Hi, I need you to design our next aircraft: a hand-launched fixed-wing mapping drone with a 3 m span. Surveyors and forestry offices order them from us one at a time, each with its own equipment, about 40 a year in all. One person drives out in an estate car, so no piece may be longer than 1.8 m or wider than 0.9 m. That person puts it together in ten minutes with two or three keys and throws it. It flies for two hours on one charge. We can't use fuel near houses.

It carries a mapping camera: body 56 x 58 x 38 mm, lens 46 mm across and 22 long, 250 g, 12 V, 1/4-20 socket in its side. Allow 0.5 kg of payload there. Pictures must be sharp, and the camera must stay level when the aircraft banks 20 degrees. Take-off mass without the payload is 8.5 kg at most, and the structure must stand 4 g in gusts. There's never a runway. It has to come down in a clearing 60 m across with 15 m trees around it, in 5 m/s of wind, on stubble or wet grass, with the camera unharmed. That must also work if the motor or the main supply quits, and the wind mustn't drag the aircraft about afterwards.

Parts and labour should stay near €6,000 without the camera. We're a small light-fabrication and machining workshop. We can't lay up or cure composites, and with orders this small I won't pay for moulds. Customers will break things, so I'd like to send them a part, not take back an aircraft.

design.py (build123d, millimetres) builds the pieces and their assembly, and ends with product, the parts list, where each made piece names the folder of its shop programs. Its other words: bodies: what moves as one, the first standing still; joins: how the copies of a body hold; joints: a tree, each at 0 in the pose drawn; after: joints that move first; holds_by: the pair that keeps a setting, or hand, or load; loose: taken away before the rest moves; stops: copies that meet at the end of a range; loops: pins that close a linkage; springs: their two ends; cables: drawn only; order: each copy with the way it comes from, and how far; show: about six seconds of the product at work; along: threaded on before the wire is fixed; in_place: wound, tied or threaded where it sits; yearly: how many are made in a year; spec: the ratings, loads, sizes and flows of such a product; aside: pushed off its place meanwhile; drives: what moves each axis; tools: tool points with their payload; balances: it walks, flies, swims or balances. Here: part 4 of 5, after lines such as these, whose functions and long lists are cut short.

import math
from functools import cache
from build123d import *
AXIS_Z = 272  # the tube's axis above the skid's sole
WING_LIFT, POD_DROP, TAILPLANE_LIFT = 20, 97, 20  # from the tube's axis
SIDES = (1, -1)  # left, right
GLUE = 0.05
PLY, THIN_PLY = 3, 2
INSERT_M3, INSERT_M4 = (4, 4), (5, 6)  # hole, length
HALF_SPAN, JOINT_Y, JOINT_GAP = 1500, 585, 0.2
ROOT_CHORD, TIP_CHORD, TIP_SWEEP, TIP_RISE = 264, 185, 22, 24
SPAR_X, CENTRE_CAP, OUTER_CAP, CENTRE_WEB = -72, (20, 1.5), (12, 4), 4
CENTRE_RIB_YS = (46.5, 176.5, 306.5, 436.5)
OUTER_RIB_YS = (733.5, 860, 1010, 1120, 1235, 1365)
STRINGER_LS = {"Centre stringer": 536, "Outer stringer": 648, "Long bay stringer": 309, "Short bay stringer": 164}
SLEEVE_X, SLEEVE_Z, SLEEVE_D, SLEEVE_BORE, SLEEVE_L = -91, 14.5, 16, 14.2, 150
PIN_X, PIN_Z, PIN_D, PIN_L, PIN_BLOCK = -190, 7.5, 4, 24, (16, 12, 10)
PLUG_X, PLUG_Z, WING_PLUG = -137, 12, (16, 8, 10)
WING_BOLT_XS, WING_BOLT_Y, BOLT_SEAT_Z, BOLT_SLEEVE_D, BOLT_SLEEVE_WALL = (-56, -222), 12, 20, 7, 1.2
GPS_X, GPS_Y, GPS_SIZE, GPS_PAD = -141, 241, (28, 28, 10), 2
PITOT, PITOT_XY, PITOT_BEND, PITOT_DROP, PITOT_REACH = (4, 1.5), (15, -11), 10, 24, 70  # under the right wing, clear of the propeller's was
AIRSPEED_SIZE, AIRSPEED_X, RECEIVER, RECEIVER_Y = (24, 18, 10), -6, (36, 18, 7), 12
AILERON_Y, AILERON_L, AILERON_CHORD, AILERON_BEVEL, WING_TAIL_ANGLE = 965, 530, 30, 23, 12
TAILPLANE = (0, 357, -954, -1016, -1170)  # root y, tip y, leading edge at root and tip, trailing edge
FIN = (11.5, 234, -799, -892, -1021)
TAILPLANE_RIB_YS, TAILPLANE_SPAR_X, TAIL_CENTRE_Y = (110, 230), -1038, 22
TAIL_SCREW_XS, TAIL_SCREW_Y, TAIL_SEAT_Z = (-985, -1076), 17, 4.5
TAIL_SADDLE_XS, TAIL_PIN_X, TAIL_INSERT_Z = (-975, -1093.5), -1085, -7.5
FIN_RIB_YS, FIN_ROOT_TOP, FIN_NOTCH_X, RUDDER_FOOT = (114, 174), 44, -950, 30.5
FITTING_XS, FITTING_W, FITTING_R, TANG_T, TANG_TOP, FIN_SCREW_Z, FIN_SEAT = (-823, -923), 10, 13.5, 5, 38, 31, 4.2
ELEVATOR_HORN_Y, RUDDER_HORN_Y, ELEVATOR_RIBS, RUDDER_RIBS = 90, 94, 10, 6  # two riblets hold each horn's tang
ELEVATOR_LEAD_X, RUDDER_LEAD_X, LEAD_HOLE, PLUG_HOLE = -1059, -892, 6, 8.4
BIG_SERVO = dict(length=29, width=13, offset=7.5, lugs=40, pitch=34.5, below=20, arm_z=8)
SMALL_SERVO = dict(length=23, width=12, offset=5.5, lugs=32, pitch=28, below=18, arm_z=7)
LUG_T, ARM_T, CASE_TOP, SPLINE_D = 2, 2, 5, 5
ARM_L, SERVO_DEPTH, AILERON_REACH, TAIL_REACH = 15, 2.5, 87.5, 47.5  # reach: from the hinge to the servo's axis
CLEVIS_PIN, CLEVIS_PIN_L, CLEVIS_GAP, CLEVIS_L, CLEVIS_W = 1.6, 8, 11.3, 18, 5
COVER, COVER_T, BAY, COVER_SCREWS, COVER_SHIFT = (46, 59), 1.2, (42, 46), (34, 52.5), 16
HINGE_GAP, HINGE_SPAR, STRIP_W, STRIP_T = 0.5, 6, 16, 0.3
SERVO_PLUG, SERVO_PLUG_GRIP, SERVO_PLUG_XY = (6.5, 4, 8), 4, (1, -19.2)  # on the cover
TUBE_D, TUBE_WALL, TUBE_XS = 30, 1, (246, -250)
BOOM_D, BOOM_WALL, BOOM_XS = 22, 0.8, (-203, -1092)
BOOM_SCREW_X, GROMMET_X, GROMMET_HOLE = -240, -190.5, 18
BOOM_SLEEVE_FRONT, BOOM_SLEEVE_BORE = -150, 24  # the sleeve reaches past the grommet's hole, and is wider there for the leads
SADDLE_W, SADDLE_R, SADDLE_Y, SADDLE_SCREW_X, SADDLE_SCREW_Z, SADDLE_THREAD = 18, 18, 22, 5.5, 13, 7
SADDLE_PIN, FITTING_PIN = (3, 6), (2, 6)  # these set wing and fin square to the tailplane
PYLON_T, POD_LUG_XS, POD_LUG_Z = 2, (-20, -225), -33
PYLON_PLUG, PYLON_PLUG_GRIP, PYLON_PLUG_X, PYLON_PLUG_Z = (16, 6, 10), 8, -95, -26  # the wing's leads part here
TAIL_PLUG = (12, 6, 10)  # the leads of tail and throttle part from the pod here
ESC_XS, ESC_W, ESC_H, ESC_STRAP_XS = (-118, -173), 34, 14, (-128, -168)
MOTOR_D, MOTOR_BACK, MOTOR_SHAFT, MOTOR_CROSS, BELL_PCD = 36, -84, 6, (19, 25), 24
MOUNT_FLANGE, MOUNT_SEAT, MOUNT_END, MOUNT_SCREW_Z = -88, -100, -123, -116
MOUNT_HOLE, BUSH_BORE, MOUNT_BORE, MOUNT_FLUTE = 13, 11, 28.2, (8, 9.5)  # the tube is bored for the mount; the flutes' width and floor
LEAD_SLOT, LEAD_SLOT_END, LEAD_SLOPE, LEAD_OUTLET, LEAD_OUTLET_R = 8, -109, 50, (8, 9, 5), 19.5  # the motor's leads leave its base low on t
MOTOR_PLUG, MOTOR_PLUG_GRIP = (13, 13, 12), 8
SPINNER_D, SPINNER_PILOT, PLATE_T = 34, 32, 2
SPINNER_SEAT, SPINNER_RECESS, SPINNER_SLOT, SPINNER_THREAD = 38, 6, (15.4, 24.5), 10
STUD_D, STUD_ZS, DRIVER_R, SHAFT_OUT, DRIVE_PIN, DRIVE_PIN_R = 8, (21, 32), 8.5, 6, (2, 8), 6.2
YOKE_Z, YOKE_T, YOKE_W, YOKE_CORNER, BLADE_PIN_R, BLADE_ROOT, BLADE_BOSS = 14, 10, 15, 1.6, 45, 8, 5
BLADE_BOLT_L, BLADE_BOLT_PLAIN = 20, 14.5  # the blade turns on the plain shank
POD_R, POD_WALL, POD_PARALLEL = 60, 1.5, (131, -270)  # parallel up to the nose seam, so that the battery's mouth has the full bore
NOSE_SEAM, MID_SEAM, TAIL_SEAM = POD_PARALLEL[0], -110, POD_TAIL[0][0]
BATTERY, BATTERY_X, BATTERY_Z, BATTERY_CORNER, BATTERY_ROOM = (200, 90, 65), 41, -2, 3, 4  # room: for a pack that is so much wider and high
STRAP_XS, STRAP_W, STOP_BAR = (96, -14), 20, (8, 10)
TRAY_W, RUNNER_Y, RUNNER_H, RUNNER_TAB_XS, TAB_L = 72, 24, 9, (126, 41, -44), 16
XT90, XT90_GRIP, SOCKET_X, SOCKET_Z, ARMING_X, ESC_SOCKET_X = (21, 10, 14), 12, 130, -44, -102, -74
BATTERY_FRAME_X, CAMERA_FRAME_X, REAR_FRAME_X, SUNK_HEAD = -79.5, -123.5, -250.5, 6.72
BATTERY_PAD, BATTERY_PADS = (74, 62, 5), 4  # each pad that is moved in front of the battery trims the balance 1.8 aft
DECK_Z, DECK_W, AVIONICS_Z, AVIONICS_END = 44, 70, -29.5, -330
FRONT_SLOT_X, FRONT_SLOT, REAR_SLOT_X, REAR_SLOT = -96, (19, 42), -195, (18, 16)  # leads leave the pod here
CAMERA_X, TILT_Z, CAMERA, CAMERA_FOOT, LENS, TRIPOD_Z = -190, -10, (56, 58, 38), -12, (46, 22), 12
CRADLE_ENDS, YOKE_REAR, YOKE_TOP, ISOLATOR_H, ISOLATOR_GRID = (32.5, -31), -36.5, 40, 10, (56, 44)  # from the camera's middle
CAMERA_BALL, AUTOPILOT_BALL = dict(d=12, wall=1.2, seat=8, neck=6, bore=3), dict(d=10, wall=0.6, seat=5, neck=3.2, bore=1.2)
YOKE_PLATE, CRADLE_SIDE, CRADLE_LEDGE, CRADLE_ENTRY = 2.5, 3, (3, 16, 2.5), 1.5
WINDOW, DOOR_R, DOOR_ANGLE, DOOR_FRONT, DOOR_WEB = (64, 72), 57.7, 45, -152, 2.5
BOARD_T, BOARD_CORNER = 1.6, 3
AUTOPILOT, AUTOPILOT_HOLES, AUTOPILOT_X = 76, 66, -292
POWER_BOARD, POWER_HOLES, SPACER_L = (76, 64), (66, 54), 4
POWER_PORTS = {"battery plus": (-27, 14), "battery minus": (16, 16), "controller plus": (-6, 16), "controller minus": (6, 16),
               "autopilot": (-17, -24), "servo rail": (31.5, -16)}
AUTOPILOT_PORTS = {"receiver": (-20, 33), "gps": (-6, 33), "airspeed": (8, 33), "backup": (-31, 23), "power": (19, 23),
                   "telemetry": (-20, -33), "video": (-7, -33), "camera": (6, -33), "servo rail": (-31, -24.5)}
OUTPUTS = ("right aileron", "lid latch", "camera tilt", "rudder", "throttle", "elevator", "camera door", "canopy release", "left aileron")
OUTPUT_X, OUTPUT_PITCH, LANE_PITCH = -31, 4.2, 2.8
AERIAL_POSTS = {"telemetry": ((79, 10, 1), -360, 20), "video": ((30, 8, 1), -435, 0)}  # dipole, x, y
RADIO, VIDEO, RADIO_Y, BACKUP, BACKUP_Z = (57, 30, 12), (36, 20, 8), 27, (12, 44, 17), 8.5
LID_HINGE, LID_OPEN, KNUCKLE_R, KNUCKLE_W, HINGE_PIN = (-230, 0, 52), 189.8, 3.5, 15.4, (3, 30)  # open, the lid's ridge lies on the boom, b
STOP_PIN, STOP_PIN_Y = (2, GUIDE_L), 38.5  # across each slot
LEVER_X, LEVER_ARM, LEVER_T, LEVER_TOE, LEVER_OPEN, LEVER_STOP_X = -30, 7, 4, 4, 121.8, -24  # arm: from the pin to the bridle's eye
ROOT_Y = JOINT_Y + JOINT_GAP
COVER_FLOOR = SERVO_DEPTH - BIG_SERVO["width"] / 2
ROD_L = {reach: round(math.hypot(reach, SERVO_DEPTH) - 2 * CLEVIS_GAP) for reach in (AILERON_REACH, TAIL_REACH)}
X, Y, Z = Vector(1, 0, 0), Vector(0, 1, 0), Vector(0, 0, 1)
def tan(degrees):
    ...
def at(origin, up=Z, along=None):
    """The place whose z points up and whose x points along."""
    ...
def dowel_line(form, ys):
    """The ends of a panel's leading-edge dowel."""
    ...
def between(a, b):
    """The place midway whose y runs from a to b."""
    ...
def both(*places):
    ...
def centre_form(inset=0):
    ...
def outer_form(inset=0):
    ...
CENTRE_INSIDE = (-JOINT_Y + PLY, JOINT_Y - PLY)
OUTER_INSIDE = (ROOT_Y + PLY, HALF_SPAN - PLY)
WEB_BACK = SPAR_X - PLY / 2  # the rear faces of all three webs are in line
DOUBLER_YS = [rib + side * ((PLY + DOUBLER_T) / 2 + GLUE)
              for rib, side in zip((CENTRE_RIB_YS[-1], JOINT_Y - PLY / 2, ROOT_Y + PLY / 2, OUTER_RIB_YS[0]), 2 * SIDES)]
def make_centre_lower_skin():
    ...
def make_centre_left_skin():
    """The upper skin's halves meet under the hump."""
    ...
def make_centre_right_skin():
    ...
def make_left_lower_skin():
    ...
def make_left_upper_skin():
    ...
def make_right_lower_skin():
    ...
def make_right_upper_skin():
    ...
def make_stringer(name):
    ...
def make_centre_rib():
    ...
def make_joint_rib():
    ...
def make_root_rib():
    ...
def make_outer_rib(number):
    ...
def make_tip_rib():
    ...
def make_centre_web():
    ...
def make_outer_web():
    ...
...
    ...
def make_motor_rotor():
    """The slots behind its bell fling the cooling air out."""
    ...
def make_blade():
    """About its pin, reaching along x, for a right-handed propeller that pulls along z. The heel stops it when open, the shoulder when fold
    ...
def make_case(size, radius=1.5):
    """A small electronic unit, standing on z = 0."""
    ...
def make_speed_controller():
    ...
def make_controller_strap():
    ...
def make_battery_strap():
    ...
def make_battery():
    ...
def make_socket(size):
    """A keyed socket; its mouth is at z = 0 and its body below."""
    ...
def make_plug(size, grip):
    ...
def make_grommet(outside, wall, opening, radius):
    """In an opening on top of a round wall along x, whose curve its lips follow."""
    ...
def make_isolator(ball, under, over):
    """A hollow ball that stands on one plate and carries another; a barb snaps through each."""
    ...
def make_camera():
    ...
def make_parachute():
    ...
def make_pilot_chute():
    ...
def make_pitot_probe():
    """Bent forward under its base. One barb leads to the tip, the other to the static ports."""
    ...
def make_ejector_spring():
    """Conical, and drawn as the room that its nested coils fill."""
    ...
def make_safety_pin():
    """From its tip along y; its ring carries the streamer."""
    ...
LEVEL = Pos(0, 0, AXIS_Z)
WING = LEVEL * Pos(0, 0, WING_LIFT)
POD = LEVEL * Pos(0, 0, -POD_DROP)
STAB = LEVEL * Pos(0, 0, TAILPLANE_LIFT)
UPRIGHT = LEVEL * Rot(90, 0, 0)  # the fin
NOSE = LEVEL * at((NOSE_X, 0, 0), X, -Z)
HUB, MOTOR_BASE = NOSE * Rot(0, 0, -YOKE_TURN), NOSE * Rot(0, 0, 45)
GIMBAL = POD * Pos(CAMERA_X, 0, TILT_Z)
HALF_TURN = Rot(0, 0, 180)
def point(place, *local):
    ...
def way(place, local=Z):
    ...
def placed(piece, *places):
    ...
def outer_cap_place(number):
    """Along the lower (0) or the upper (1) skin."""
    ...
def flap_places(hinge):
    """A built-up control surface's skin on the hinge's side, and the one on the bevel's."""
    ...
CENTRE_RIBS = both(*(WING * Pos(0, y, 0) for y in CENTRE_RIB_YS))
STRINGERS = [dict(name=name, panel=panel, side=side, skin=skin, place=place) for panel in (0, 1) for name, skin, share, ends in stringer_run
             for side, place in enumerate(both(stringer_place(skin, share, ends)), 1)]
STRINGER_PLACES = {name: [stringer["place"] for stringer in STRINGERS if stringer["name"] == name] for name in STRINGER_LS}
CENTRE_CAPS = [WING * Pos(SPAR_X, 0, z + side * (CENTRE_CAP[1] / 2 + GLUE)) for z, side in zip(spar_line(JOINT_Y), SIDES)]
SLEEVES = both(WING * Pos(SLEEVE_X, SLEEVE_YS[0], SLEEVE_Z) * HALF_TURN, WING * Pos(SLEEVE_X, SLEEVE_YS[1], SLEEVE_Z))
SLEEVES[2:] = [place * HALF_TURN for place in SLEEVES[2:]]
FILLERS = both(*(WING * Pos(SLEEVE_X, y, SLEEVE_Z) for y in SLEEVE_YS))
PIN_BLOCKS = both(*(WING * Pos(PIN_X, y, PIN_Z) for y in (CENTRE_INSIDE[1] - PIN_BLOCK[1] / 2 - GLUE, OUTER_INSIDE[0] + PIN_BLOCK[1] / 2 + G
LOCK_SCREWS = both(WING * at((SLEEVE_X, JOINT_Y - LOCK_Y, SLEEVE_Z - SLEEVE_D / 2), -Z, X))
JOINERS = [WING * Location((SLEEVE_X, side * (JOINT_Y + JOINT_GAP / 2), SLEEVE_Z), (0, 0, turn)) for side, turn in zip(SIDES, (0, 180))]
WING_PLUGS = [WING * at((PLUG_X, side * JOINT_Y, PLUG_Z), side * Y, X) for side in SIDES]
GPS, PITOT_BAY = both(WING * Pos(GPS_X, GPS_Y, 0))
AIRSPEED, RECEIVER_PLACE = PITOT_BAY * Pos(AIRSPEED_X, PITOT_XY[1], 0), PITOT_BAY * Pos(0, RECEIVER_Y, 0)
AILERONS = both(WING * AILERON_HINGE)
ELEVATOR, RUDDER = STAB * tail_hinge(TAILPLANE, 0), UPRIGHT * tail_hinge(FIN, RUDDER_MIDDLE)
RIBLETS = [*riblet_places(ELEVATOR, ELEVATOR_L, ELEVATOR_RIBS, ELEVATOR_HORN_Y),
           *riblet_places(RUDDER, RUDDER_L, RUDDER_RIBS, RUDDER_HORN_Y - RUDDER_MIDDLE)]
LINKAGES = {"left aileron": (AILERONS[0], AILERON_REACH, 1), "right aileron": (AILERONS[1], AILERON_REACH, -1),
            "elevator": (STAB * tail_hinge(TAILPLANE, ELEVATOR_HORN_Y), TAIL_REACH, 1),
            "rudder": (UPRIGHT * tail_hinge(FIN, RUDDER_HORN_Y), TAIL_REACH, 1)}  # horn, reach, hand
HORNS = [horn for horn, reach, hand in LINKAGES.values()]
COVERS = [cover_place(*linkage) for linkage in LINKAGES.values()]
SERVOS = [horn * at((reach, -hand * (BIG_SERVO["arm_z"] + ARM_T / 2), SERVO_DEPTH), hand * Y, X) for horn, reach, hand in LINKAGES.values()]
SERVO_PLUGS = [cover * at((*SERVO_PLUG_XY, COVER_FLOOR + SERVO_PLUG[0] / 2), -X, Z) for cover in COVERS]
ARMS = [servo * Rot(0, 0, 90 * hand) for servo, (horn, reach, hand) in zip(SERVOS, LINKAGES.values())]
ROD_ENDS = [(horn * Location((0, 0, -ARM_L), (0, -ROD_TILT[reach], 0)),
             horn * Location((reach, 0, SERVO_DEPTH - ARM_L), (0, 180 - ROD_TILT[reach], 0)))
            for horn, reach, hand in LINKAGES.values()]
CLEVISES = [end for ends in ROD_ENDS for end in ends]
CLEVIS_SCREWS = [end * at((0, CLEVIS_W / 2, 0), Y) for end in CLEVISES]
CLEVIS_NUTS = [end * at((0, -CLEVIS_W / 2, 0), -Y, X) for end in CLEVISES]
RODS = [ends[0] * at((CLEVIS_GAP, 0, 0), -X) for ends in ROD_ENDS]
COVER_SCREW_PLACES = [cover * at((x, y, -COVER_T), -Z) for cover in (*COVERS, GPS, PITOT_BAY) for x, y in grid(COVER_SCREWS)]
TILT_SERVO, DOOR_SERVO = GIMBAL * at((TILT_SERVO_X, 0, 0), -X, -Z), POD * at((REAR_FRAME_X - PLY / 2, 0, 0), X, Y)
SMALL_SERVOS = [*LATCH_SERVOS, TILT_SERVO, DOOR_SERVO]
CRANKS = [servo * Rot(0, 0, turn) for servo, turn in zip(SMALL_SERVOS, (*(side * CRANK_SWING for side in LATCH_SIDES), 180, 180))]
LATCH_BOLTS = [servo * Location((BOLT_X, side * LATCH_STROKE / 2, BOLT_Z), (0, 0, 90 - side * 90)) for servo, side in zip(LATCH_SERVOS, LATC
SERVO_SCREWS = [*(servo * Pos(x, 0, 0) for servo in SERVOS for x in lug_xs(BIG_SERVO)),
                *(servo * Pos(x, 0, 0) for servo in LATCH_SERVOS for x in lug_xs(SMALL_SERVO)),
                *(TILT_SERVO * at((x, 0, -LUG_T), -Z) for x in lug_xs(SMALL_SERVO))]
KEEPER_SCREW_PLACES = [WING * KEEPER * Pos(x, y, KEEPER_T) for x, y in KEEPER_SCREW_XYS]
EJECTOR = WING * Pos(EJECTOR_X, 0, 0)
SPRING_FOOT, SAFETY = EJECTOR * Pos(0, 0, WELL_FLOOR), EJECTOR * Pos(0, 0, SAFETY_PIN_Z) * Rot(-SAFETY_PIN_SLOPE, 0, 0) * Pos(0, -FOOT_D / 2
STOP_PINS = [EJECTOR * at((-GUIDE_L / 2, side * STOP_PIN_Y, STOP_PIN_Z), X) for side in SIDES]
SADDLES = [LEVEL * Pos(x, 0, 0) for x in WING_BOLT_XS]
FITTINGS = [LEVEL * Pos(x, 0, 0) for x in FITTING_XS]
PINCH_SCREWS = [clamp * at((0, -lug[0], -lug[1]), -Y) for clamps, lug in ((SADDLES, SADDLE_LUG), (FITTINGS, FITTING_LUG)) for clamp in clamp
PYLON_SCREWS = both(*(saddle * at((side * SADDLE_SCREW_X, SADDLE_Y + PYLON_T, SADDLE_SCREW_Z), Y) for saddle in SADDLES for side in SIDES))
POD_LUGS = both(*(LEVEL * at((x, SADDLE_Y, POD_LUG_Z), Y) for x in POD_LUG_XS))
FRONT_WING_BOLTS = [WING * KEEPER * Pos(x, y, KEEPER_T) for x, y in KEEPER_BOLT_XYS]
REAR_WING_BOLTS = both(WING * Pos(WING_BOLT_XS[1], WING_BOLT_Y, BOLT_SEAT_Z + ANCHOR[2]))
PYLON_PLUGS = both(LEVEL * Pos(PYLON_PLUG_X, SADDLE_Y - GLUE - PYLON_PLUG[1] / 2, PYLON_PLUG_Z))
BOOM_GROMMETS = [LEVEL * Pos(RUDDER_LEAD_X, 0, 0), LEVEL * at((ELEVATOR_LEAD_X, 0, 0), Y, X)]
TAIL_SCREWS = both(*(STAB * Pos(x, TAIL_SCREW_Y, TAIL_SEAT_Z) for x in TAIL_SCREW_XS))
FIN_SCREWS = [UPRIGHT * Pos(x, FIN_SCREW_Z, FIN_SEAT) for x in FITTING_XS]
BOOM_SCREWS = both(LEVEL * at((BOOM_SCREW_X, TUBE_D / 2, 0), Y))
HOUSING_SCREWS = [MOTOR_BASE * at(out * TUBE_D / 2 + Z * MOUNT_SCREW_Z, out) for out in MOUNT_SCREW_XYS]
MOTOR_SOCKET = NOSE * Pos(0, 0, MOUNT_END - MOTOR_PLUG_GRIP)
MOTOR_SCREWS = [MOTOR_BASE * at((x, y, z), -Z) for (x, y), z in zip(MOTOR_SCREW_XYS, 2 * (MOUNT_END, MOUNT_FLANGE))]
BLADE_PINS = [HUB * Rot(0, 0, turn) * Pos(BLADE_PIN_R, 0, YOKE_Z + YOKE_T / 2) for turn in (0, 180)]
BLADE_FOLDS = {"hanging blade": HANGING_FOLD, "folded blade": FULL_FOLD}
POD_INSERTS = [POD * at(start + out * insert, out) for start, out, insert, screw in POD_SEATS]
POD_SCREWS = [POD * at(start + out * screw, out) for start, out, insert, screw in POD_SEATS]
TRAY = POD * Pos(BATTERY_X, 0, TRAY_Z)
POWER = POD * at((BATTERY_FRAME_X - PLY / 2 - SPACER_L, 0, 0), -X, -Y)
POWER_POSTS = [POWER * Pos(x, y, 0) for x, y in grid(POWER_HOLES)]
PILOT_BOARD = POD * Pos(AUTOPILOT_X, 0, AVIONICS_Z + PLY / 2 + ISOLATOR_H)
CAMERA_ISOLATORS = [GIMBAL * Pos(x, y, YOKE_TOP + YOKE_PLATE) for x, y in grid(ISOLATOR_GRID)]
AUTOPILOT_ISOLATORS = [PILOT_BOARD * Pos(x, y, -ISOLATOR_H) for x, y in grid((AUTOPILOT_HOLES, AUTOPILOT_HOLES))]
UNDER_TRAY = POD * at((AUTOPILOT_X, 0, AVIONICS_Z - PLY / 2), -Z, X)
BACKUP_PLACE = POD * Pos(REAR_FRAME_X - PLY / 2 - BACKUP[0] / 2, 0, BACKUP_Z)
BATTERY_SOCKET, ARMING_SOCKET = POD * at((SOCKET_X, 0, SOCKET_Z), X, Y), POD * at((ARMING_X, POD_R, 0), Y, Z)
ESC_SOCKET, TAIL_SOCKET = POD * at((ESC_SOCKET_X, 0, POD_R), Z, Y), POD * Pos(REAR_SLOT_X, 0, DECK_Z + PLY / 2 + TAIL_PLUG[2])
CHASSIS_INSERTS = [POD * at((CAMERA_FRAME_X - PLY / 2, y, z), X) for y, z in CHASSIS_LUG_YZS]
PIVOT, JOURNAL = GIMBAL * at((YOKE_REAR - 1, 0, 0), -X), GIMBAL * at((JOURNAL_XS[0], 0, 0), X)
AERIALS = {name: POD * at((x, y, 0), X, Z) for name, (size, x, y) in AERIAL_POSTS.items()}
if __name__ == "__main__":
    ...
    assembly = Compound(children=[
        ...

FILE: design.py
        *placed(make_boom_doubler(), LEVEL),  # Boom doubler
        *placed(make_boom_sleeve(), LEVEL * at((TUBE_XS[1], 0, 0), X, -Z)),  # Boom sleeve
        *placed(make_button_screw(3, 6), *BOOM_SCREWS),  # Boom screw, thread lock
        *placed(make_grommet(TUBE_D / 2, (TUBE_D - BOOM_SLEEVE_BORE) / 2, (GROMMET_HOLE, GROMMET_HOLE), GROMMET_HOLE / 2), LEVEL * Location((GROMMET_X, 0, 0), (180, 0, 0))),  # Tube grommet
        *placed(make_grommet(BOOM_D / 2, BOOM_WALL, (LEAD_HOLE, LEAD_HOLE), LEAD_HOLE / 2), *BOOM_GROMMETS),  # Boom grommet
        *placed(make_wing_saddle(), *SADDLES),  # Wing saddle
        *placed(make_fin_fitting(), *FITTINGS),  # Fin fitting
        *placed(make_pin(*SADDLE_PIN), *(saddle * Pos(0, 0, WING_LIFT - SADDLE_PIN[1]) for saddle in SADDLES)),  # Saddle pin
        *placed(make_pin(*FITTING_PIN), *(fitting * at((0, FITTING_R, 0), -Y) for fitting in FITTINGS)),  # Fitting pin
        *placed(make_cap_screw(3, 12), *PINCH_SCREWS[:2]),  # Saddle screw, thread lock
        *placed(make_cap_screw(3, 10), *PINCH_SCREWS[2:]),  # Fitting screw, thread lock
        *placed(make_pylon_plate(), *both(LEVEL * Pos(0, SADDLE_Y + PYLON_T / 2, 0))),  # Pylon plate
        *placed(make_button_screw(3, 8), *PYLON_SCREWS),  # Pylon screw, thread lock
        *placed(make_socket(PYLON_PLUG), *PYLON_PLUGS),  # Pylon socket
        *placed(make_plug(PYLON_PLUG, PYLON_PLUG_GRIP), *PYLON_PLUGS),  # Pylon plug
        *placed(make_insert(4, INSERT_M4), *POD_LUGS),  # Lug insert
        *placed(make_button_screw(4, 8), *(lug * Pos(0, 0, PYLON_T) for lug in POD_LUGS)),  # Lug screw, thread lock
        *placed(make_speed_controller(), LEVEL),  # Speed controller
        *placed(make_controller_strap(), *(LEVEL * Pos(x, 0, 0) for x in ESC_STRAP_XS)),  # Controller strap
        *placed(make_socket(XT90), ESC_SOCKET),  # Controller socket
        *placed(make_plug(XT90, XT90_GRIP), ESC_SOCKET),  # Controller plug
        *placed(make_socket(TAIL_PLUG), TAIL_SOCKET),  # Tail socket
        *placed(make_plug(TAIL_PLUG, PYLON_PLUG_GRIP), TAIL_SOCKET),  # Tail plug

        *placed(make_motor_mount(), MOTOR_BASE),  # Motor mount
        *placed(make_ring(MOUNT_HOLE, BUSH_BORE, LEAD_SLOT_END - MOUNT_END), NOSE * Pos(0, 0, MOUNT_END)),  # Cable bush
        *placed(make_motor_housing(), MOTOR_BASE),  # Motor housing
        *placed(make_button_screw(3, 8), *HOUSING_SCREWS),  # Housing screw, thread lock
        *placed(make_motor_stator(), MOTOR_BASE),  # Motor stator
        *placed(make_motor_rotor(), HUB),  # Motor rotor
        *placed(make_cap_screw(3, 45), *MOTOR_SCREWS[::2]),  # Long motor screw, thread lock
        *placed(make_cap_screw(3, 10), *MOTOR_SCREWS[1::2]),  # Short motor screw, thread lock
        *placed(make_plug(MOTOR_PLUG, MOTOR_PLUG_GRIP), MOTOR_SOCKET),  # Motor plug
        *placed(make_socket(MOTOR_PLUG), MOTOR_SOCKET),  # Motor socket
        *placed(make_propeller_driver(), HUB),  # Propeller driver
        *placed(make_cap_screw(3, 8), *(HUB * Pos(x, y, 2 * PLATE_T) for x, y in BELL_SCREW_XYS)),  # Driver screw, thread lock
        *placed(make_pin(*DRIVE_PIN), HUB * Pos(DRIVE_PIN_R, 0, YOKE_Z - DRIVE_PIN[1] / 2)),  # Drive pin
        *placed(make_yoke(), HUB * Pos(0, 0, YOKE_Z)),  # Yoke
        *placed(make_ring(16, 8.4, 1.6), HUB * Pos(0, 0, YOKE_Z + YOKE_T)),  # Hub washer
        *placed(make_nut(8, 13, 4), HUB * Pos(0, 0, YOKE_Z + YOKE_T + 1.6)),  # Hub nut, thread lock
        *placed(make_spinner(), HUB),  # Spinner
        *placed(make_cap_screw(3, 12), HUB * Pos(0, 0, SPINNER_SEAT)),  # Spinner screw, thread lock
        *placed(make_blade(), *(pin * Rot(0, fold, 0) for pin, fold in zip(BLADE_PINS, BLADE_FOLDS.values()))),  # Propeller blade
        *placed(make_cap_screw(3, BLADE_BOLT_L), *(pin * at((0, -YOKE_W / 2, 0), -Y) for pin in BLADE_PINS)),  # Blade bolt
        *placed(make_nut(3, 5.5, 2.4, 1.6), *(pin * at((0, YOKE_W / 2, 0), Y) for pin in BLADE_PINS)),  # Blade locknut

        *placed(make_centre_lower_skin(), WING),  # Centre lower skin
        *placed(make_centre_left_skin(), WING),  # Centre left skin
        *placed(make_centre_right_skin(), WING),  # Centre right skin
        *placed(make_centre_cap(), *CENTRE_CAPS),  # Centre spar cap
        *placed(make_centre_web(), WING * Pos(WEB_BACK + CENTRE_WEB / 2, 0, 0)),  # Centre spar web
        *placed(make_centre_leading_edge(), WING * between(*dowel_line(centre_form(), CENTRE_INSIDE))),  # Centre leading edge
        *placed(make_centre_edge_strip(), WING * Pos(AILERON_CHORD - ROOT_CHORD, 0, 0)),  # Centre edge strip
        *placed(make_centre_rib(), *CENTRE_RIBS),  # Centre rib
        *placed(make_joint_rib(), *both(WING * Pos(0, JOINT_Y - PLY / 2, 0))),  # Joint rib
        *placed(make_stringer("Centre stringer"), *STRINGER_PLACES["Centre stringer"]),  # Centre stringer
        *placed(make_stringer("Outer stringer"), *STRINGER_PLACES["Outer stringer"]),  # Outer stringer
        *placed(make_stringer("Long bay stringer"), *STRINGER_PLACES["Long bay stringer"]),  # Long bay stringer
        *placed(make_stringer("Short bay stringer"), *STRINGER_PLACES["Short bay stringer"]),  # Short bay stringer
        *placed(make_front_bolt_block(), WING),  # Front bolt block
        *placed(make_rear_bolt_block(), WING),  # Rear bolt block
        *placed(make_front_bolt_sleeve(), *both(WING * Pos(WING_BOLT_XS[0], WING_BOLT_Y, 0))),  # Front bolt sleeve
        *placed(make_rear_bolt_sleeve(), *both(WING * Pos(WING_BOLT_XS[1], WING_BOLT_Y, 0))),  # Rear bolt sleeve
        *placed(make_cap_screw(4, 70), *FRONT_WING_BOLTS),  # Front wing bolt, nylon patch
        *placed(make_cap_screw(4, 30), *REAR_WING_BOLTS),  # Rear wing bolt, nylon patch
        *placed(make_left_lower_skin(), WING),  # Left lower skin
        *placed(make_left_upper_skin(), WING),  # Left upper skin
        *placed(make_right_lower_skin(), WING),  # Right lower skin
        *placed(make_right_upper_skin(), WING),  # Right upper skin
        *placed(make_outer_cap(), *both(outer_cap_place(0), outer_cap_place(1))),  # Outer spar cap
        *placed(make_outer_web(), WING * Pos(SPAR_X, 0, 0), WING * Pos(SPAR_X, 0, 0) * HALF_TURN),  # Outer spar web
        *placed(make_outer_leading_edge(), *both(WING * between(*dowel_line(outer_form(), OUTER_INSIDE)))),  # Outer leading edge
        *placed(make_inner_edge_strip(), *both(AILERONS[0] * Pos(0, sum(INNER_STRIP_YS) / 2, 0))),  # Inner edge strip
        *placed(make_tip_edge_strip(), *both(AILERONS[0] * Pos(0, sum(TIP_STRIP_YS) / 2, 0))),  # Tip edge strip
        *placed(make_root_rib(), *both(WING * Pos(0, ROOT_Y + PLY / 2, 0))),  # Root rib
        *placed(make_outer_rib(1), *both(WING * Pos(0, OUTER_RIB_YS[0], 0))),  # Outer rib 1
        *placed(make_outer_rib(2), *both(WING * Pos(0, OUTER_RIB_YS[1], 0))),  # Outer rib 2
        *placed(make_outer_rib(3), *both(WING * Pos(0, OUTER_RIB_YS[2], 0))),  # Outer rib 3
        *placed(make_outer_rib(4), *both(WING * Pos(0, OUTER_RIB_YS[3], 0))),  # Outer rib 4
        *placed(make_outer_rib(5), *both(WING * Pos(0, OUTER_RIB_YS[4], 0))),  # Outer rib 5
        *placed(make_outer_rib(6), *both(WING * Pos(0, OUTER_RIB_YS[5], 0))),  # Outer rib 6
        *placed(make_tip_rib(), *both(WING * Pos(0, HALF_SPAN - PLY / 2, 0))),  # Tip rib
        *placed(make_sleeve(), *SLEEVES),  # Joiner sleeve
        *placed(make_sleeve_filler(), *FILLERS),  # Sleeve filler
        *placed(make_joint_doubler(), *both(*(WING * Pos(0, y, 0) for y in DOUBLER_YS[:3]))),  # Joint doubler
        *placed(make_outer_doubler(), *both(WING * Pos(0, DOUBLER_YS[3], 0))),  # Outer doubler
        *placed(make_joiner(), *JOINERS),  # Wing joiner
        *placed(make_lock_screw(), *LOCK_SCREWS),  # Lock screw, nylon patch
        *placed(make_pin_block(), *PIN_BLOCKS),  # Pin block
        *placed(make_pin(PIN_D, PIN_L), *both(WING * at((PIN_X, JOINT_Y - PIN_L / 2, PIN_Z), Y))),  # Incidence pin
        *placed(make_socket(WING_PLUG), *WING_PLUGS),  # Wing socket
        *placed(make_plug(WING_PLUG, 8), *WING_PLUGS),  # Wing plug
        *placed(make_aileron_spar(), *AILERONS),  # Aileron spar
        *placed(make_aileron_end_rib(), *both(AILERONS[0] * Pos(0, -AILERON_L / 2 - 1 - PLY / 2 - GLUE, 0))),  # Aileron end rib
        *placed(make_aileron(), *AILERONS),  # Aileron
        *placed(make_aileron_hinge(), *(hinge * Pos(0, 0, -STRIP_T / 2) for hinge in AILERONS)),  # Aileron hinge
        *placed(make_gps_cover(), GPS),  # GPS cover
        *placed(make_case(GPS_SIZE, 3), GPS * Pos(0, 0, GPS_PAD)),  # GPS receiver
        *placed(make_pitot_cover(), PITOT_BAY),  # Pitot cover
        *placed(make_pitot_probe(), PITOT_BAY * Pos(*PITOT_XY, 0)),  # Pitot tube
        *placed(make_case(AIRSPEED_SIZE), AIRSPEED),  # Airspeed sensor
        *placed(make_case(RECEIVER), RECEIVER_PLACE),  # Pilot receiver

        *placed(make_tailplane_skin(), STAB, STAB * Rot(180, 0, 0)),  # Tailplane skin
        *placed(make_tailplane_right_skin(), STAB),  # Tailplane right skin
        *placed(make_tailplane_servo_skin(), STAB),  # Tailplane servo skin
        *placed(make_tailplane_centre(), STAB),  # Tailplane centre
        *placed(make_tailplane_spar(), STAB * Pos(TAILPLANE_SPAR_X, 0, 0), STAB * Pos(TAILPLANE_SPAR_X, 0, 0) * HALF_TURN),  # Tailplane spar
        *placed(make_tailplane_rib(1), *both(STAB * Pos(0, TAILPLANE_RIB_YS[0], 0))),  # Tailplane rib 1
        *placed(make_tailplane_rib(2), *both(STAB * Pos(0, TAILPLANE_RIB_YS[1], 0))),  # Tailplane rib 2
        *placed(make_tailplane_tip_rib(), *both(STAB * Pos(0, TAILPLANE[1] - THIN_PLY / 2, 0))),  # Tailplane tip rib
        *placed(make_tailplane_leading_edge(), *both(STAB * between(*dowel_line(tail_form(TAILPLANE), TAILPLANE_INSIDE)))),  # Tailplane leading edge
        *placed(make_tailplane_hinge_spar(), ELEVATOR),  # Tailplane hinge spar
        *placed(make_elevator_hinge_skin(), flap_places(ELEVATOR)[0]),  # Elevator lower skin
        *placed(make_elevator_bevel_skin(), flap_places(ELEVATOR)[1]),  # Elevator upper skin
        *placed(make_elevator_spar(), ELEVATOR),  # Elevator spar
        *placed(make_elevator_edge_strip(), ELEVATOR),  # Elevator edge strip
        *placed(make_elevator_hinge(), ELEVATOR * Pos(0, 0, -STRIP_T / 2)),  # Elevator hinge
        *placed(make_tail_saddle(), LEVEL),  # Tail saddle
        *placed(make_pin(3, 24), LEVEL * at((TAIL_PIN_X, -12, 0), Y)),  # Tail saddle pin
        *placed(make_insert(3, INSERT_M3), *(screw * Pos(0, 0, TAIL_INSERT_Z - TAIL_SEAT_Z) for screw in TAIL_SCREWS)),  # Tail insert
        *placed(make_button_screw(3, 16), *TAIL_SCREWS),  # Tailplane screw, nylon patch
        *placed(make_fin_left_skin(), UPRIGHT),  # Fin left skin
        *placed(make_fin_right_skin(), UPRIGHT),  # Fin right skin
        *placed(make_fin_root(), UPRIGHT),  # Fin root
        *placed(make_fin_rib(1), UPRIGHT * Pos(0, FIN_RIB_YS[0], 0)),  # Fin rib 1
        *placed(make_fin_rib(2), UPRIGHT * Pos(0, FIN_RIB_YS[1], 0)),  # Fin rib 2
        *placed(make_fin_tip_rib(), UPRIGHT * Pos(0, FIN[1] - THIN_PLY / 2, 0)),  # Fin tip rib
        *placed(make_fin_leading_edge(), UPRIGHT * between(*dowel_line(tail_form(FIN), FIN_INSIDE))),  # Fin leading edge
        *placed(make_fin_hinge_spar(), RUDDER),  # Fin hinge spar
        *placed(make_button_screw(3, 8), *FIN_SCREWS),  # Fin screw, nylon patch
        *placed(make_rudder_hinge_skin(), flap_places(RUDDER)[0]),  # Rudder left skin
        *placed(make_rudder_bevel_skin(), flap_places(RUDDER)[1]),  # Rudder right skin
        *placed(make_rudder_spar(), RUDDER),  # Rudder spar
        *placed(make_rudder_edge_strip(), RUDDER),  # Rudder edge strip
        *placed(make_rudder_hinge(), RUDDER * Pos(0, 0, -STRIP_T / 2)),  # Rudder hinge
        *placed(make_riblet(), *RIBLETS),  # Riblet

        *placed(make_servo_frame(), *COVERS, GPS, PITOT_BAY),  # Servo frame
        *placed(make_servo_cover(), *COVERS),  # Servo cover
        *placed(make_pan_screw(2.2, 6.5, True), *COVER_SCREW_PLACES),  # Cover screw
        *placed(make_servo(BIG_SERVO), *SERVOS),  # Flight servo
        *placed(make_servo_arm(), *ARMS),  # Flight servo arm
        *placed(make_socket(SERVO_PLUG), *SERVO_PLUGS),  # Servo socket
        *placed(make_plug(SERVO_PLUG, SERVO_PLUG_GRIP), *SERVO_PLUGS),  # Servo plug
        *placed(make_servo(SMALL_SERVO), *SMALL_SERVOS),  # Micro servo
        *placed(make_servo_crank(), *CRANKS),  # Micro servo crank
        *placed(make_pan_screw(2.2, 6.5, True), *SERVO_SCREWS),  # Servo screw
        *placed(make_horn(), *HORNS),  # Horn
        *placed(make_clevis(), *CLEVISES),  # Clevis
        *placed(make_pan_screw(CLEVIS_PIN, CLEVIS_PIN_L), *CLEVIS_SCREWS),  # Clevis screw, thread lock
        *placed(make_nut(CLEVIS_PIN, 3.2, 1.3), *CLEVIS_NUTS),  # Clevis lock nut
        *placed(make_nut(2, 4, 1.6), *(end * at((CLEVIS_L, 0, 0), X, Y) for end in CLEVISES)),  # Pushrod jam nut
        *placed(make_pin(2, ROD_L[AILERON_REACH], -1), *RODS[:2]),  # Aileron pushrod
        *placed(make_pin(2, ROD_L[TAIL_REACH], -1), *RODS[2:]),  # Tail pushrod

        *placed(make_hump(), WING),  # Hump
        *placed(make_parachute_lid(), WING),  # Parachute lid
        *placed(make_ejector_piston(), EJECTOR),  # Ejector piston
        *placed(make_pin(*STOP_PIN), *STOP_PINS),  # Ejector stop pin
        *placed(make_safety_pin(), SAFETY),  # Safety pin
        *placed(make_ejector_spring(), SPRING_FOOT),  # Ejector spring
        *placed(make_pin(*HINGE_PIN), *(WING * axis * at(-Y * HINGE_PIN[1] / 2, Y) for axis in (Pos(LID_HINGE), LEVER))),  # Hinge pin
        *placed(make_parachute(), WING),  # Parachute
        *placed(make_pilot_chute(), WING),  # Pilot chute
        *placed(make_bridle_anchor(), WING * Pos(WING_BOLT_XS[1], 0, BOLT_SEAT_Z)),  # Bridle anchor
        *placed(make_release_lever(), WING * LEVER),  # Release lever
        *placed(make_latch_bolt(), *LATCH_BOLTS),  # Latch bolt
        *placed(make_latch_keeper(), WING * KEEPER),  # Latch keeper
        *placed(make_pan_screw(2.2, 16, True), *KEEPER_SCREW_PLACES),  # Keeper screw

        *placed(make_nose_cone(), POD),  # Nose cone
        *placed(make_front_shell(), POD),  # Front shell
        *placed(make_rear_shell(), POD),  # Rear shell
        *placed(make_tail_cone(), POD),  # Tail cone
        *placed(make_grommet(POD_R, POD_WALL, FRONT_SLOT, 4), POD * Pos(FRONT_SLOT_X, 0, 0)),  # Front grommet
        *placed(make_grommet(POD_R, POD_WALL, REAR_SLOT, 4), POD * Pos(REAR_SLOT_X, 0, 0)),  # Rear grommet
        *placed(make_case(AERIAL_POSTS["telemetry"][0]), AERIALS["telemetry"]),  # Telemetry aerial
        *placed(make_case(AERIAL_POSTS["video"][0]), AERIALS["video"]),  # Video aerial
        *placed(make_hatch(), POD),  # Hatch
        *placed(make_skid(), POD),  # Skid
        *placed(make_insert(3, INSERT_M3), *POD_INSERTS),  # Pod insert
        *placed(make_button_screw(3, 8), *POD_SCREWS),  # Pod screw, nylon patch
        *placed(make_battery(), POD * Pos(BATTERY_X, 0, BATTERY_Z)),  # Battery
        *placed(make_battery_tray(), TRAY),  # Battery tray
        *placed(make_tray_runner(), *both(TRAY * Pos(0, RUNNER_Y, 0))),  # Tray runner
        *placed(make_battery_strap(), *(POD * Pos(x, 0, BATTERY_Z) for x in STRAP_XS)),  # Battery strap
        *placed(make_socket(XT90), BATTERY_SOCKET, ARMING_SOCKET),  # Power socket
        *placed(make_plug(XT90, XT90_GRIP), BATTERY_SOCKET),  # Battery plug
        *placed(make_plug(XT90, XT90_GRIP), ARMING_SOCKET),  # Arming plug
        *placed(make_battery_frame(), POD * Pos(BATTERY_FRAME_X, 0, 0)),  # Battery frame
        *placed(make_power_board(), POWER),  # Power board
        *placed(make_ring(6, 3.2, SPACER_L), *(post * Pos(0, 0, -SPACER_L) for post in POWER_POSTS)),  # Board spacer
        *placed(make_sunk_screw(14), *(post * at((0, 0, -SPACER_L - PLY), -Z) for post in POWER_POSTS)),  # Board screw
        *placed(make_battery_pad(), *(POD * at((BATTERY_FRAME_X + PLY / 2 + k * BATTERY_PAD[2], 0, 0), X, Y) for k in range(BATTERY_PADS))),  # Battery pad
        *placed(make_nut(3, 5.5, 2.4, 1.6), *(post * Pos(0, 0, BOARD_T) for post in POWER_POSTS)),  # Board locknut
        *placed(make_camera_frame(), POD * Pos(CAMERA_FRAME_X, 0, 0)),  # Camera frame
        *placed(make_insert(3, INSERT_M3), *CHASSIS_INSERTS),  # Chassis insert
        *placed(make_button_screw(3, 8), *(insert * Pos(0, 0, PLY) for insert in CHASSIS_INSERTS)),  # Chassis screw, nylon patch
        *placed(make_rear_frame(), POD * Pos(REAR_FRAME_X, 0, 0)),  # Rear frame
        *placed(make_camera_deck(), POD * Pos(0, 0, DECK_Z)),  # Camera deck
        *placed(make_avionics_tray(), POD * Pos(0, 0, AVIONICS_Z)),  # Avionics tray
        *placed(make_isolator(CAMERA_BALL, YOKE_PLATE, PLY), *CAMERA_ISOLATORS),  # Camera isolator
        *placed(make_isolator(AUTOPILOT_BALL, PLY, BOARD_T), *AUTOPILOT_ISOLATORS),  # Autopilot isolator
        *placed(make_autopilot_board(), PILOT_BOARD),  # Autopilot board
        *placed(make_case(RADIO), UNDER_TRAY),  # Telemetry radio
        *placed(make_case(VIDEO), UNDER_TRAY * Pos(0, RADIO_Y, 0)),  # Video transmitter
        *placed(make_case(BACKUP), BACKUP_PLACE),  # Backup battery
        *placed(make_camera_yoke(), GIMBAL),  # Camera yoke
        *placed(make_tilt_bracket(), GIMBAL),  # Tilt bracket
        *placed(make_pan_screw(2.9, 9.5, True), *(GIMBAL * Pos(x, y, YOKE_TOP + YOKE_PLATE) for x, y in BRACKET_SCREW_XYS)),  # Bracket screw
        *placed(make_ring(19.9, FRONT_BEARING[0], FRONT_BEARING[2]), JOURNAL),  # Front bearing inner ring
        *placed(make_ring(FRONT_BEARING[1], 20.4, FRONT_BEARING[2]), JOURNAL),  # Front bearing outer ring
        *placed(make_camera_cradle(), GIMBAL),  # Camera cradle
        *placed(make_camera(), GIMBAL),  # Camera
        *placed(make_tripod_screw(), GIMBAL * at((0, CAMERA[1] / 2 + CRADLE_SIDE, TRIPOD_Z), Y)),  # Camera screw
        *placed(make_ring(5.2, BEARING[0], BEARING[2]), PIVOT),  # Tilt bearing inner ring
        *placed(make_ring(BEARING[1], 5.3, BEARING[2]), PIVOT),  # Tilt bearing outer ring
        *placed(make_pan_screw(2.9, 9.5, True), PIVOT * Pos(0, 0, BEARING[2])),  # Pivot screw
        *placed(make_camera_door(), POD),  # Camera door
        *placed(make_pan_screw(2, 6), POD * at((DOOR_X + DOOR_WEB, 0, 0), X)),  # Door screw, thread lock
        *placed(make_pan_screw(2, 8), *(DOOR_SERVO * at((x, 0, -LUG_T), -Z) for x in lug_xs(SMALL_SERVO))),  # Door servo screw, nylon patch
        *placed(make_nut(2, 4, 1.6), *(DOOR_SERVO * Pos(x, 0, PLY) for x in lug_xs(SMALL_SERVO))),  # Door servo nut
    ])


# ================================================================ Product

WHITE, PALE, GREY, BLACK = "#dfe5f0 paint", "#bfc6d3 paint", "#8f959f paint", "#26262a paint"
NYLON, BIRCH, SPRUCE, ALLOY, STRONG_ALLOY = "PA12", "plywood", "spruce", "aluminium 6061-T6", "aluminium 7075-T6"
OUTER_RIBS = [f"Outer rib {n}" for n in range(1, len(OUTER_RIB_YS) + 1)]
BIG, SMALL = "digital servo 17 g, metal gear 280:1, potentiometer, 6 V, 0.35 N m", "micro servo 9 g, metal gear 260:1, potentiometer, 6 V, 0.22 N m"
MOTOR = "brushless outrunner motor 36 x 84, vented, M3 cross 19 x 25, 400 Kv, 22.2 V, 1100 W, sensorless"


def made(material, finish, *names):
    return {name: {"folder": name.lower().replace(" ", "_"), "material": material, "finish": finish} for name in names}


def standard(size, *names, **words):
    return {name: {"bought": size, **words} for name in names}


def unit(name, bought, material, finish, grams, **words):
    return {name: {"bought": bought, "material": material, "finish": finish, "grams": grams, **words}}


def thread(d, pitch, start, end, male=False):
    return {"male": male, "d": d, "pitch": pitch, "from": start, "to": end}


def some(name, *numbers):
    return [f"{name}-{n}" for n in numbers]


def run(name, first, last):
    return some(name, *range(first, last + 1))

def joined(how, hosts, *copies):
    return [[copy, host, how] for host in ([hosts] if isinstance(hosts, str) else hosts) for copy in copies]


def put(source, travel, *copies):
    return {"put": copies, "from": source, "travel": travel}


def each(source, travel, *copies):
    return [put(source, travel, copy) for copy in copies]


def driven(name, places, first, last, travel=25):
    """Screws, inserts or nuts, each along its own axis."""
    return [put(way(places[n - 1]), travel, f"{name}-{n}") for n in range(first, last + 1)]


def group(name, first, *steps):
    return {"group": name, "steps": [{"put": [first] if isinstance(first, str) else first}, *steps]}


def hinge(name, moves, place, axis, limits=None, on="airframe", **words):
    return {"name": name, "type": "hinge", "on": on, "moves": moves, "at": place.position, "axis": way(place, axis),
            **({"range": limits} if limits else {}), **words}


def cable(d, finish, *corners, radius=None, first="airframe"):
    """A cable along corners (from the tube's axis), each rounded to three diameters."""
    points = [Vector(corner) + Z * AXIS_Z for corner in corners]
    ways = [(b - a).normalized() for a, b in zip(points, points[1:])]
    through = [[first, points[0], ways[0]]]
    for corner, before, after in zip(points[1:], ways, ways[1:]):
        reach = (radius or 3.05 * d) * tan(before.get_angle(after) / 2)
        through += [["airframe", corner - before * reach, before], ["airframe", corner + after * reach, after]]
    through.append(["airframe", points[-1], ways[-1]])
    kept = [through[0], *(b for a, b in zip(through, through[1:]) if (b[1] - a[1]).length > 0.8)]
    return {"d": d, "finish": finish, **({"cores": 3} if d == LEAD else {}), "through": [*kept[:-1], through[-1]]}


def spot(place, *local):
    """A point on a placed piece, from the tube's axis."""
    return point(place, *local) - Z * AXIS_Z


def in_pod(x, y, z):
    return Vector(x, y, z - POD_DROP)


def in_wing(x, y, z):
    return Vector(x, y, z + WING_LIFT)


def output_xy(name):
    return OUTPUT_X, OUTPUT_PITCH * (OUTPUTS.index(name) - (len(OUTPUTS) - 1) / 2)


def from_autopilot(xy, rise):
    return [spot(PILOT_BOARD, *xy, BOARD_T), spot(PILOT_BOARD, *xy, BOARD_T + rise)]


def from_power(port, rise):
    return [spot(POWER, *POWER_PORTS[port], BOARD_T), spot(POWER, *POWER_PORTS[port], BOARD_T + rise)]


def trunk(xy, lane, end_x, high=49):
    """From the autopilot forward, over the camera deck."""
    return [*from_autopilot(xy, high - 8), in_pod(REAR_FRAME_X - 22, lane, high), in_pod(end_x, lane, high)]


def output_trunk(name, end_x):
    return trunk(output_xy(name), output_xy(name)[1] * LANE_PITCH / OUTPUT_PITCH, end_x)


def through_the_pylon(start, x, side, top, *onward, finish="orange rubber"):
    """Two cables: on from the trunk to the pylon's socket, and from its plug past the tube into the wing."""
    y = side * (TUBE_D / 2 + SADDLE_Y) / 2
    return [cable(LEAD, finish, *start, in_pod(x, y, start[-1].Z + POD_DROP), (x, y, PYLON_PLUG_Z - PYLON_PLUG[2])),
            cable(LEAD, finish, (x, y, PYLON_PLUG_Z + PYLON_PLUG_GRIP), in_wing(x, y, top), *onward)]


def along_wing(side, drop=0):
    return [in_wing(SLEEVE_X - 1, side * 70, SLEEVE_Z - drop), in_wing(PLUG_X, side * 150, PLUG_Z - drop)]


def servo_lead_end(number):
    """A service loop over the bay's edge and back to the socket; it lets the cover out far enough to be unplugged."""
    (x, y), low = SERVO_PLUG_XY, COVER_FLOOR + SERVO_PLUG[0] / 2
    back = x + SERVO_PLUG[2]
    return [spot(COVERS[number], *corner) for corner in ((LOOP_X, y - 19, LOOP_Z), (LOOP_X, y, LOOP_Z), (back + 3 + LOOP_Z - low, y, LOOP_Z),
                                                         (back + 3, y, low), (back, y, low))]


def servo_pigtail(cover):
    (x, y), low = SERVO_PLUG_XY, COVER_FLOOR + SERVO_PLUG[0] / 2
    foot = COVER_SHIFT - BIG_SERVO["arm_z"] - ARM_T / 2 - BIG_SERVO["below"]
    return cable(LEAD, "orange rubber", *(spot(cover, *corner, low) for corner in ((x - 12, foot), (x - 12, y), (x - SERVO_PLUG_GRIP, y))))


def aileron_cables(number, side):
    start = output_trunk(list(LINKAGES)[number], MID_SEAM - 10)
    return [*through_the_pylon(start, SLEEVE_X - 1, side, SLEEVE_Z, *along_wing(side, -3),
                               in_wing(PLUG_X, side * CENTRE_RIB_YS[2], PLUG_Z + 3), spot(WING_PLUGS[number], 0, 0, -WING_PLUG[2])),
            cable(LEAD, "orange rubber", spot(WING_PLUGS[number], 0, 0, 8), in_wing(PLUG_X, side * (JOINT_Y + 40), PLUG_Z + 1),
                  spot(COVERS[number], 0, -70, 8), *servo_lead_end(number))]


def tail_leads(name, top, *onward):
    """Two cables: to the socket on the camera deck, and from its plug up to a height."""
    start = output_trunk(name, REAR_SLOT_X - TAIL_PLUG[0] / 2)
    y = 0.7 * start[-1].Y
    return [cable(LEAD, "orange rubber", *start), cable(LEAD, "orange rubber", spot(TAIL_SOCKET, 0, y, PYLON_PLUG_GRIP), (REAR_SLOT_X, y, top), *onward)]


def phase_leads(y, out, finish):
    """Two cables: up the tube in waves, whose slack lets the socket out of its mouth, and the motor's own, through the mount's slot and bush to the plug."""
    rise, aside = (out - 2) * MOTOR_LEAD / PHASE, y * MOTOR_LEAD / PHASE
    bend = MOUNT_FLANGE - 2 + rise * tan(LEAD_SLOPE / 2)
    own = ((LEAD_OUTLET_R, MOTOR_BACK), (LEAD_OUTLET_R, bend), (0, bend - LEAD_OUTLET_R / tan(LEAD_SLOPE)), (0, MOUNT_END))
    turn, waves = ESC_XS[1] - 15.5 - out, [(-150 + 27 * k, y, out - 1.4 + (6.6 if k == 0 else 10.5 * SIDES[k % 2])) for k in range(12)]
    back = spot(MOTOR_SOCKET, 0, 0, -MOTOR_PLUG[2]).X
    return [cable(PHASE, finish, (ESC_XS[1], y, -23 - out), (turn, y, -23 - out), (turn, y, 5.2 + out), *waves, (back - 25, y, out - 1.4),
                  (back, y, out - 1.4)),
            cable(MOTOR_LEAD, finish, *(spot(MOTOR_BASE, r - rise, aside, z) for r, z in own))]


def radio_lead(port, y, length):
    """Round the rear edge of the avionics tray."""
    start, low = from_autopilot(AUTOPILOT_PORTS[port], 14), AVIONICS_Z - PLY / 2 - 4
    return cable(LEAD, "grey rubber", *start, Vector(TAIL_SEAM - 2, y, start[1].Z), in_pod(TAIL_SEAM - 2, y, low),
                 in_pod(AUTOPILOT_X - length / 2, y, low))


def supply_lead(port, to, front_x, lane):
    """From the power board, along the camera bay, to the autopilot."""
    end = from_autopilot(AUTOPILOT_PORTS[to], 30)[::-1]
    return cable(3, "red rubber", *from_power(port, 26), in_pod(front_x, *lane), in_pod(REAR_FRAME_X - 14, *lane), *end)


LEAD, HEAVY, PHASE, MOTOR_LEAD = 2, 5, 4.6, 3.6  # servo lead, 10 AWG, 12 AWG, the motor's windings in their sleeves
POLE = 5.5  # an XT90's pins from its middle
U_TURN, LOOP_X, LOOP_Z = 15.5, 28.5, 6.5
LATCH_NAMES = ("lid latch", "canopy release")
SURFACES = {"left aileron": ([-12, 20], "Aileron hinge-1"), "right aileron": ([-12, 20], "Aileron hinge-2"),
            "elevator": ([-20, 20], "Elevator hinge-1"), "rudder": ([-25, 25], "Rudder hinge-1")}
CENTRE_FRAME = [*run("Centre rib", 1, 8), *some("Joint rib", 1, 2)]
ELEVATOR_RIBLETS, RUDDER_RIBLETS = run("Riblet", 1, ELEVATOR_RIBS), run("Riblet", ELEVATOR_RIBS + 1, ELEVATOR_RIBS + RUDDER_RIBS)
RELEASE = spot(WING * LEVER, -LEVER_ARM, 0, 0)


def outer_ribs(n):
    return [f"{rib}-{n}" for rib in ("Root rib", *OUTER_RIBS)]


def stringers(panel, side, skin):
    """The copies that lie on one skin, with their places."""
    return {f"{name}-{n}": stringer["place"] for name in STRINGER_LS for n, stringer in enumerate((s for s in STRINGERS if s["name"] == name), 1)
            if (stringer["panel"], stringer["side"], stringer["skin"]) == (panel, side, skin)}


def stringer_steps(panel, side):
    """The upper stringers drop into the ribs' notches."""
    return [put(way(place), 12, copy) for copy, place in stringers(panel, side, 1).items()]


def panel_joins(n, side):
    lower, upper, web = f"{side} lower skin-1", f"{side} upper skin-1", f"Outer spar web-{n}"
    caps, centre, outer = some("Outer spar cap", 2 * n - 1, 2 * n), 2 * n - 1, 2 * n
    return [*joined("glue", f"Centre {side.lower()} skin-1", *run("Centre rib", 4 * n - 3, 4 * n), f"Joint rib-{n}", "Centre leading edge-1",
                    "Centre spar cap-2", "Centre edge strip-1"),
            *joined("glue", [lower, upper], *outer_ribs(n), f"Tip rib-{n}", f"Outer leading edge-{n}", f"Aileron spar-{n}", f"Aileron end rib-{n}",
                    f"Inner edge strip-{n}", f"Tip edge strip-{n}"),
            *(join for rib, piece, sleeve, spar in ((f"Centre rib-{4 * n}", f"Joint doubler-{3 * n - 2}", centre, "Centre spar web-1"),
                                                    (f"Joint rib-{n}", f"Joint doubler-{3 * n - 1}", centre, "Centre spar web-1"),
                                                    (f"Root rib-{n}", f"Joint doubler-{3 * n}", outer, web),
                                                    (f"Outer rib 1-{n}", f"Outer doubler-{n}", outer, web))
              for join in joined("glue", [rib, f"Joiner sleeve-{sleeve}", spar], piece)),
            *joined("glue", web, *outer_ribs(n), f"Tip rib-{n}", *caps, f"Sleeve filler-{outer}"),
            *(join for panel, pair in enumerate((("Centre lower skin-1", f"Centre {side.lower()} skin-1"), (lower, upper)))
              for skin, host in enumerate(pair) for join in joined("glue", host, *stringers(panel, n, skin))),
            [caps[0], lower, "glue"], [caps[1], upper, "glue"], [f"Servo frame-{n}", lower, "glue"], [f"Aileron hinge-{n}", lower, "glue"],
            *joined("glue", f"Joiner sleeve-{outer}", f"Root rib-{n}", f"Outer rib 1-{n}", f"Sleeve filler-{outer}", f"Wing joiner-{n}"),
            *joined("glue", f"Joiner sleeve-{centre}", f"Joint rib-{n}", f"Centre rib-{4 * n}", f"Sleeve filler-{centre}"),
            *joined("glue", f"Root rib-{n}", f"Pin block-{outer}", f"Wing plug-{n}"),
            *joined("glue", f"Joint rib-{n}", f"Pin block-{centre}", f"Wing socket-{n}"),
            [f"Sleeve filler-{centre}", "Centre spar web-1", "glue"], [f"Incidence pin-{n}", f"Pin block-{outer}", "glue"],
            *joined("glue", f"Aileron-{n}", f"Aileron hinge-{n}", f"Horn-{n}")]


def servo_steps(n):
    """A flight servo on its cover, the cover on its panel, and the pushrod."""
    out, name = way(COVERS[n - 1], -Z), list(LINKAGES)[n - 1]
    rod = f"Aileron pushrod-{n}" if n < 3 else f"Tail pushrod-{n - 2}"
    return [put(out, 20, f"Horn-{n}"),
            group(f"{name} servo", f"Servo cover-{n}", put(-out, 40, f"Flight servo-{n}", f"Flight servo arm-{n}"),
                  *driven("Servo screw", SERVO_SCREWS, 2 * n - 1, 2 * n, 10), put(-out, 15, f"Servo plug-{n}"),
                  put(way(SERVO_PLUGS[n - 1], -Z), 6, f"Servo socket-{n}")),
            put(out, 30, f"@{name} servo"), put(out, 15, *run("Cover screw", 4 * n - 3, 4 * n)),
            group(f"{name} rod", rod, *(put(way(end, -X), 15, f"{piece}-{2 * n - 1 + k}") for piece in ("Pushrod jam nut", "Clevis") for k, end in enumerate(ROD_ENDS[n - 1]))),
            put(out, 20, f"@{name} rod"), *driven("Clevis screw, thread lock", CLEVIS_SCREWS, 2 * n - 1, 2 * n, 10),
            *driven("Clevis lock nut", CLEVIS_NUTS, 2 * n - 1, 2 * n, 5)]


def panel_steps(n, side):
    out, up = Y * SIDES[n - 1], way(AILERONS[n - 1])
    return group(f"{side} panel", f"{side} lower skin-1",
                 *each(up, 40, f"Servo frame-{n}", f"Outer spar cap-{2 * n - 1}", f"Outer spar web-{n}", f"Aileron spar-{n}",
                       f"Aileron end rib-{n}", f"Outer leading edge-{n}", f"Inner edge strip-{n}", f"Tip edge strip-{n}"),
                 put(up, 10, *stringers(1, n, 0)), put(Z, 40, *outer_ribs(n)), put(out, 10, f"Tip rib-{n}"), put(Z, 40, f"Joint doubler-{3 * n}", f"Outer doubler-{n}"),
                 put(-X, 15, f"Sleeve filler-{2 * n}"), put(-out, SLEEVE_L + 5, f"Joiner sleeve-{2 * n}"), put(Z, 30, f"Pin block-{2 * n}"),
                 put(-out, 25, f"Incidence pin-{n}", f"Wing plug-{n}"), *stringer_steps(1, n),
                 *each(up, 40, f"Outer spar cap-{2 * n}", f"{side} upper skin-1"),
                 put(way(AILERONS[n - 1], -X), 40, f"Aileron-{n}"), put(-up, 10, f"Aileron hinge-{n}"),
                 *servo_steps(n), put(-out, SLEEVE_L + 5, f"Wing joiner-{n}"))


def latch_steps(n):
    return [put(Z, 60, f"Micro servo-{n}", f"Micro servo crank-{n}"), put(Z, 40, *some("Servo screw", 7 + 2 * n, 8 + 2 * n)),
            put(Z, 30, f"Latch bolt-{n}")]


product = {
    "name": "Hand-launched fixed-wing mapping and reconnaissance drone",
    "yearly": 40,
    "pieces": {
        **made(STRONG_ALLOY, BLACK, "Main tube", "Tail boom"),
        **made(STRONG_ALLOY, "aluminium", "Yoke", "Propeller driver", "Wing joiner", "Joiner sleeve", "Latch keeper", "Release lever",
               "Boom sleeve", "Boom doubler", "Centre spar cap"),
        **made(ALLOY, "aluminium", "Wing saddle", "Fin fitting", "Motor mount", "Front bolt sleeve", "Rear bolt sleeve", "Bridle anchor"),
        **made(ALLOY, BLACK, "Pylon plate"),
        **made(ALLOY, "#c0202e paint", "Spinner"),
        **made("stainless spring steel 301", "stainless steel", "Latch bolt"),
        **made(BIRCH, WHITE, "Centre lower skin", "Centre left skin", "Centre right skin", "Left lower skin", "Left upper skin", "Right lower skin",
               "Right upper skin", "Tailplane skin", "Tailplane right skin", "Tailplane servo skin", "Tailplane tip rib", "Elevator lower skin",
               "Elevator upper skin"),
        **made(BIRCH, GREY, "Fin left skin", "Fin right skin", "Fin tip rib", "Rudder left skin", "Rudder right skin"),
        **made(BIRCH, "plywood", "Centre rib", "Joint rib", "Root rib", *OUTER_RIBS, "Tip rib", "Centre spar web", "Outer spar web",
               "Aileron end rib", "Tailplane spar", "Tailplane rib 1", "Tailplane rib 2", "Fin rib 1", "Fin rib 2", "Riblet", "Joint doubler", "Outer doubler",
               "Battery tray", "Tray runner", "Battery frame", "Camera frame", "Rear frame", "Camera deck", "Avionics tray"),
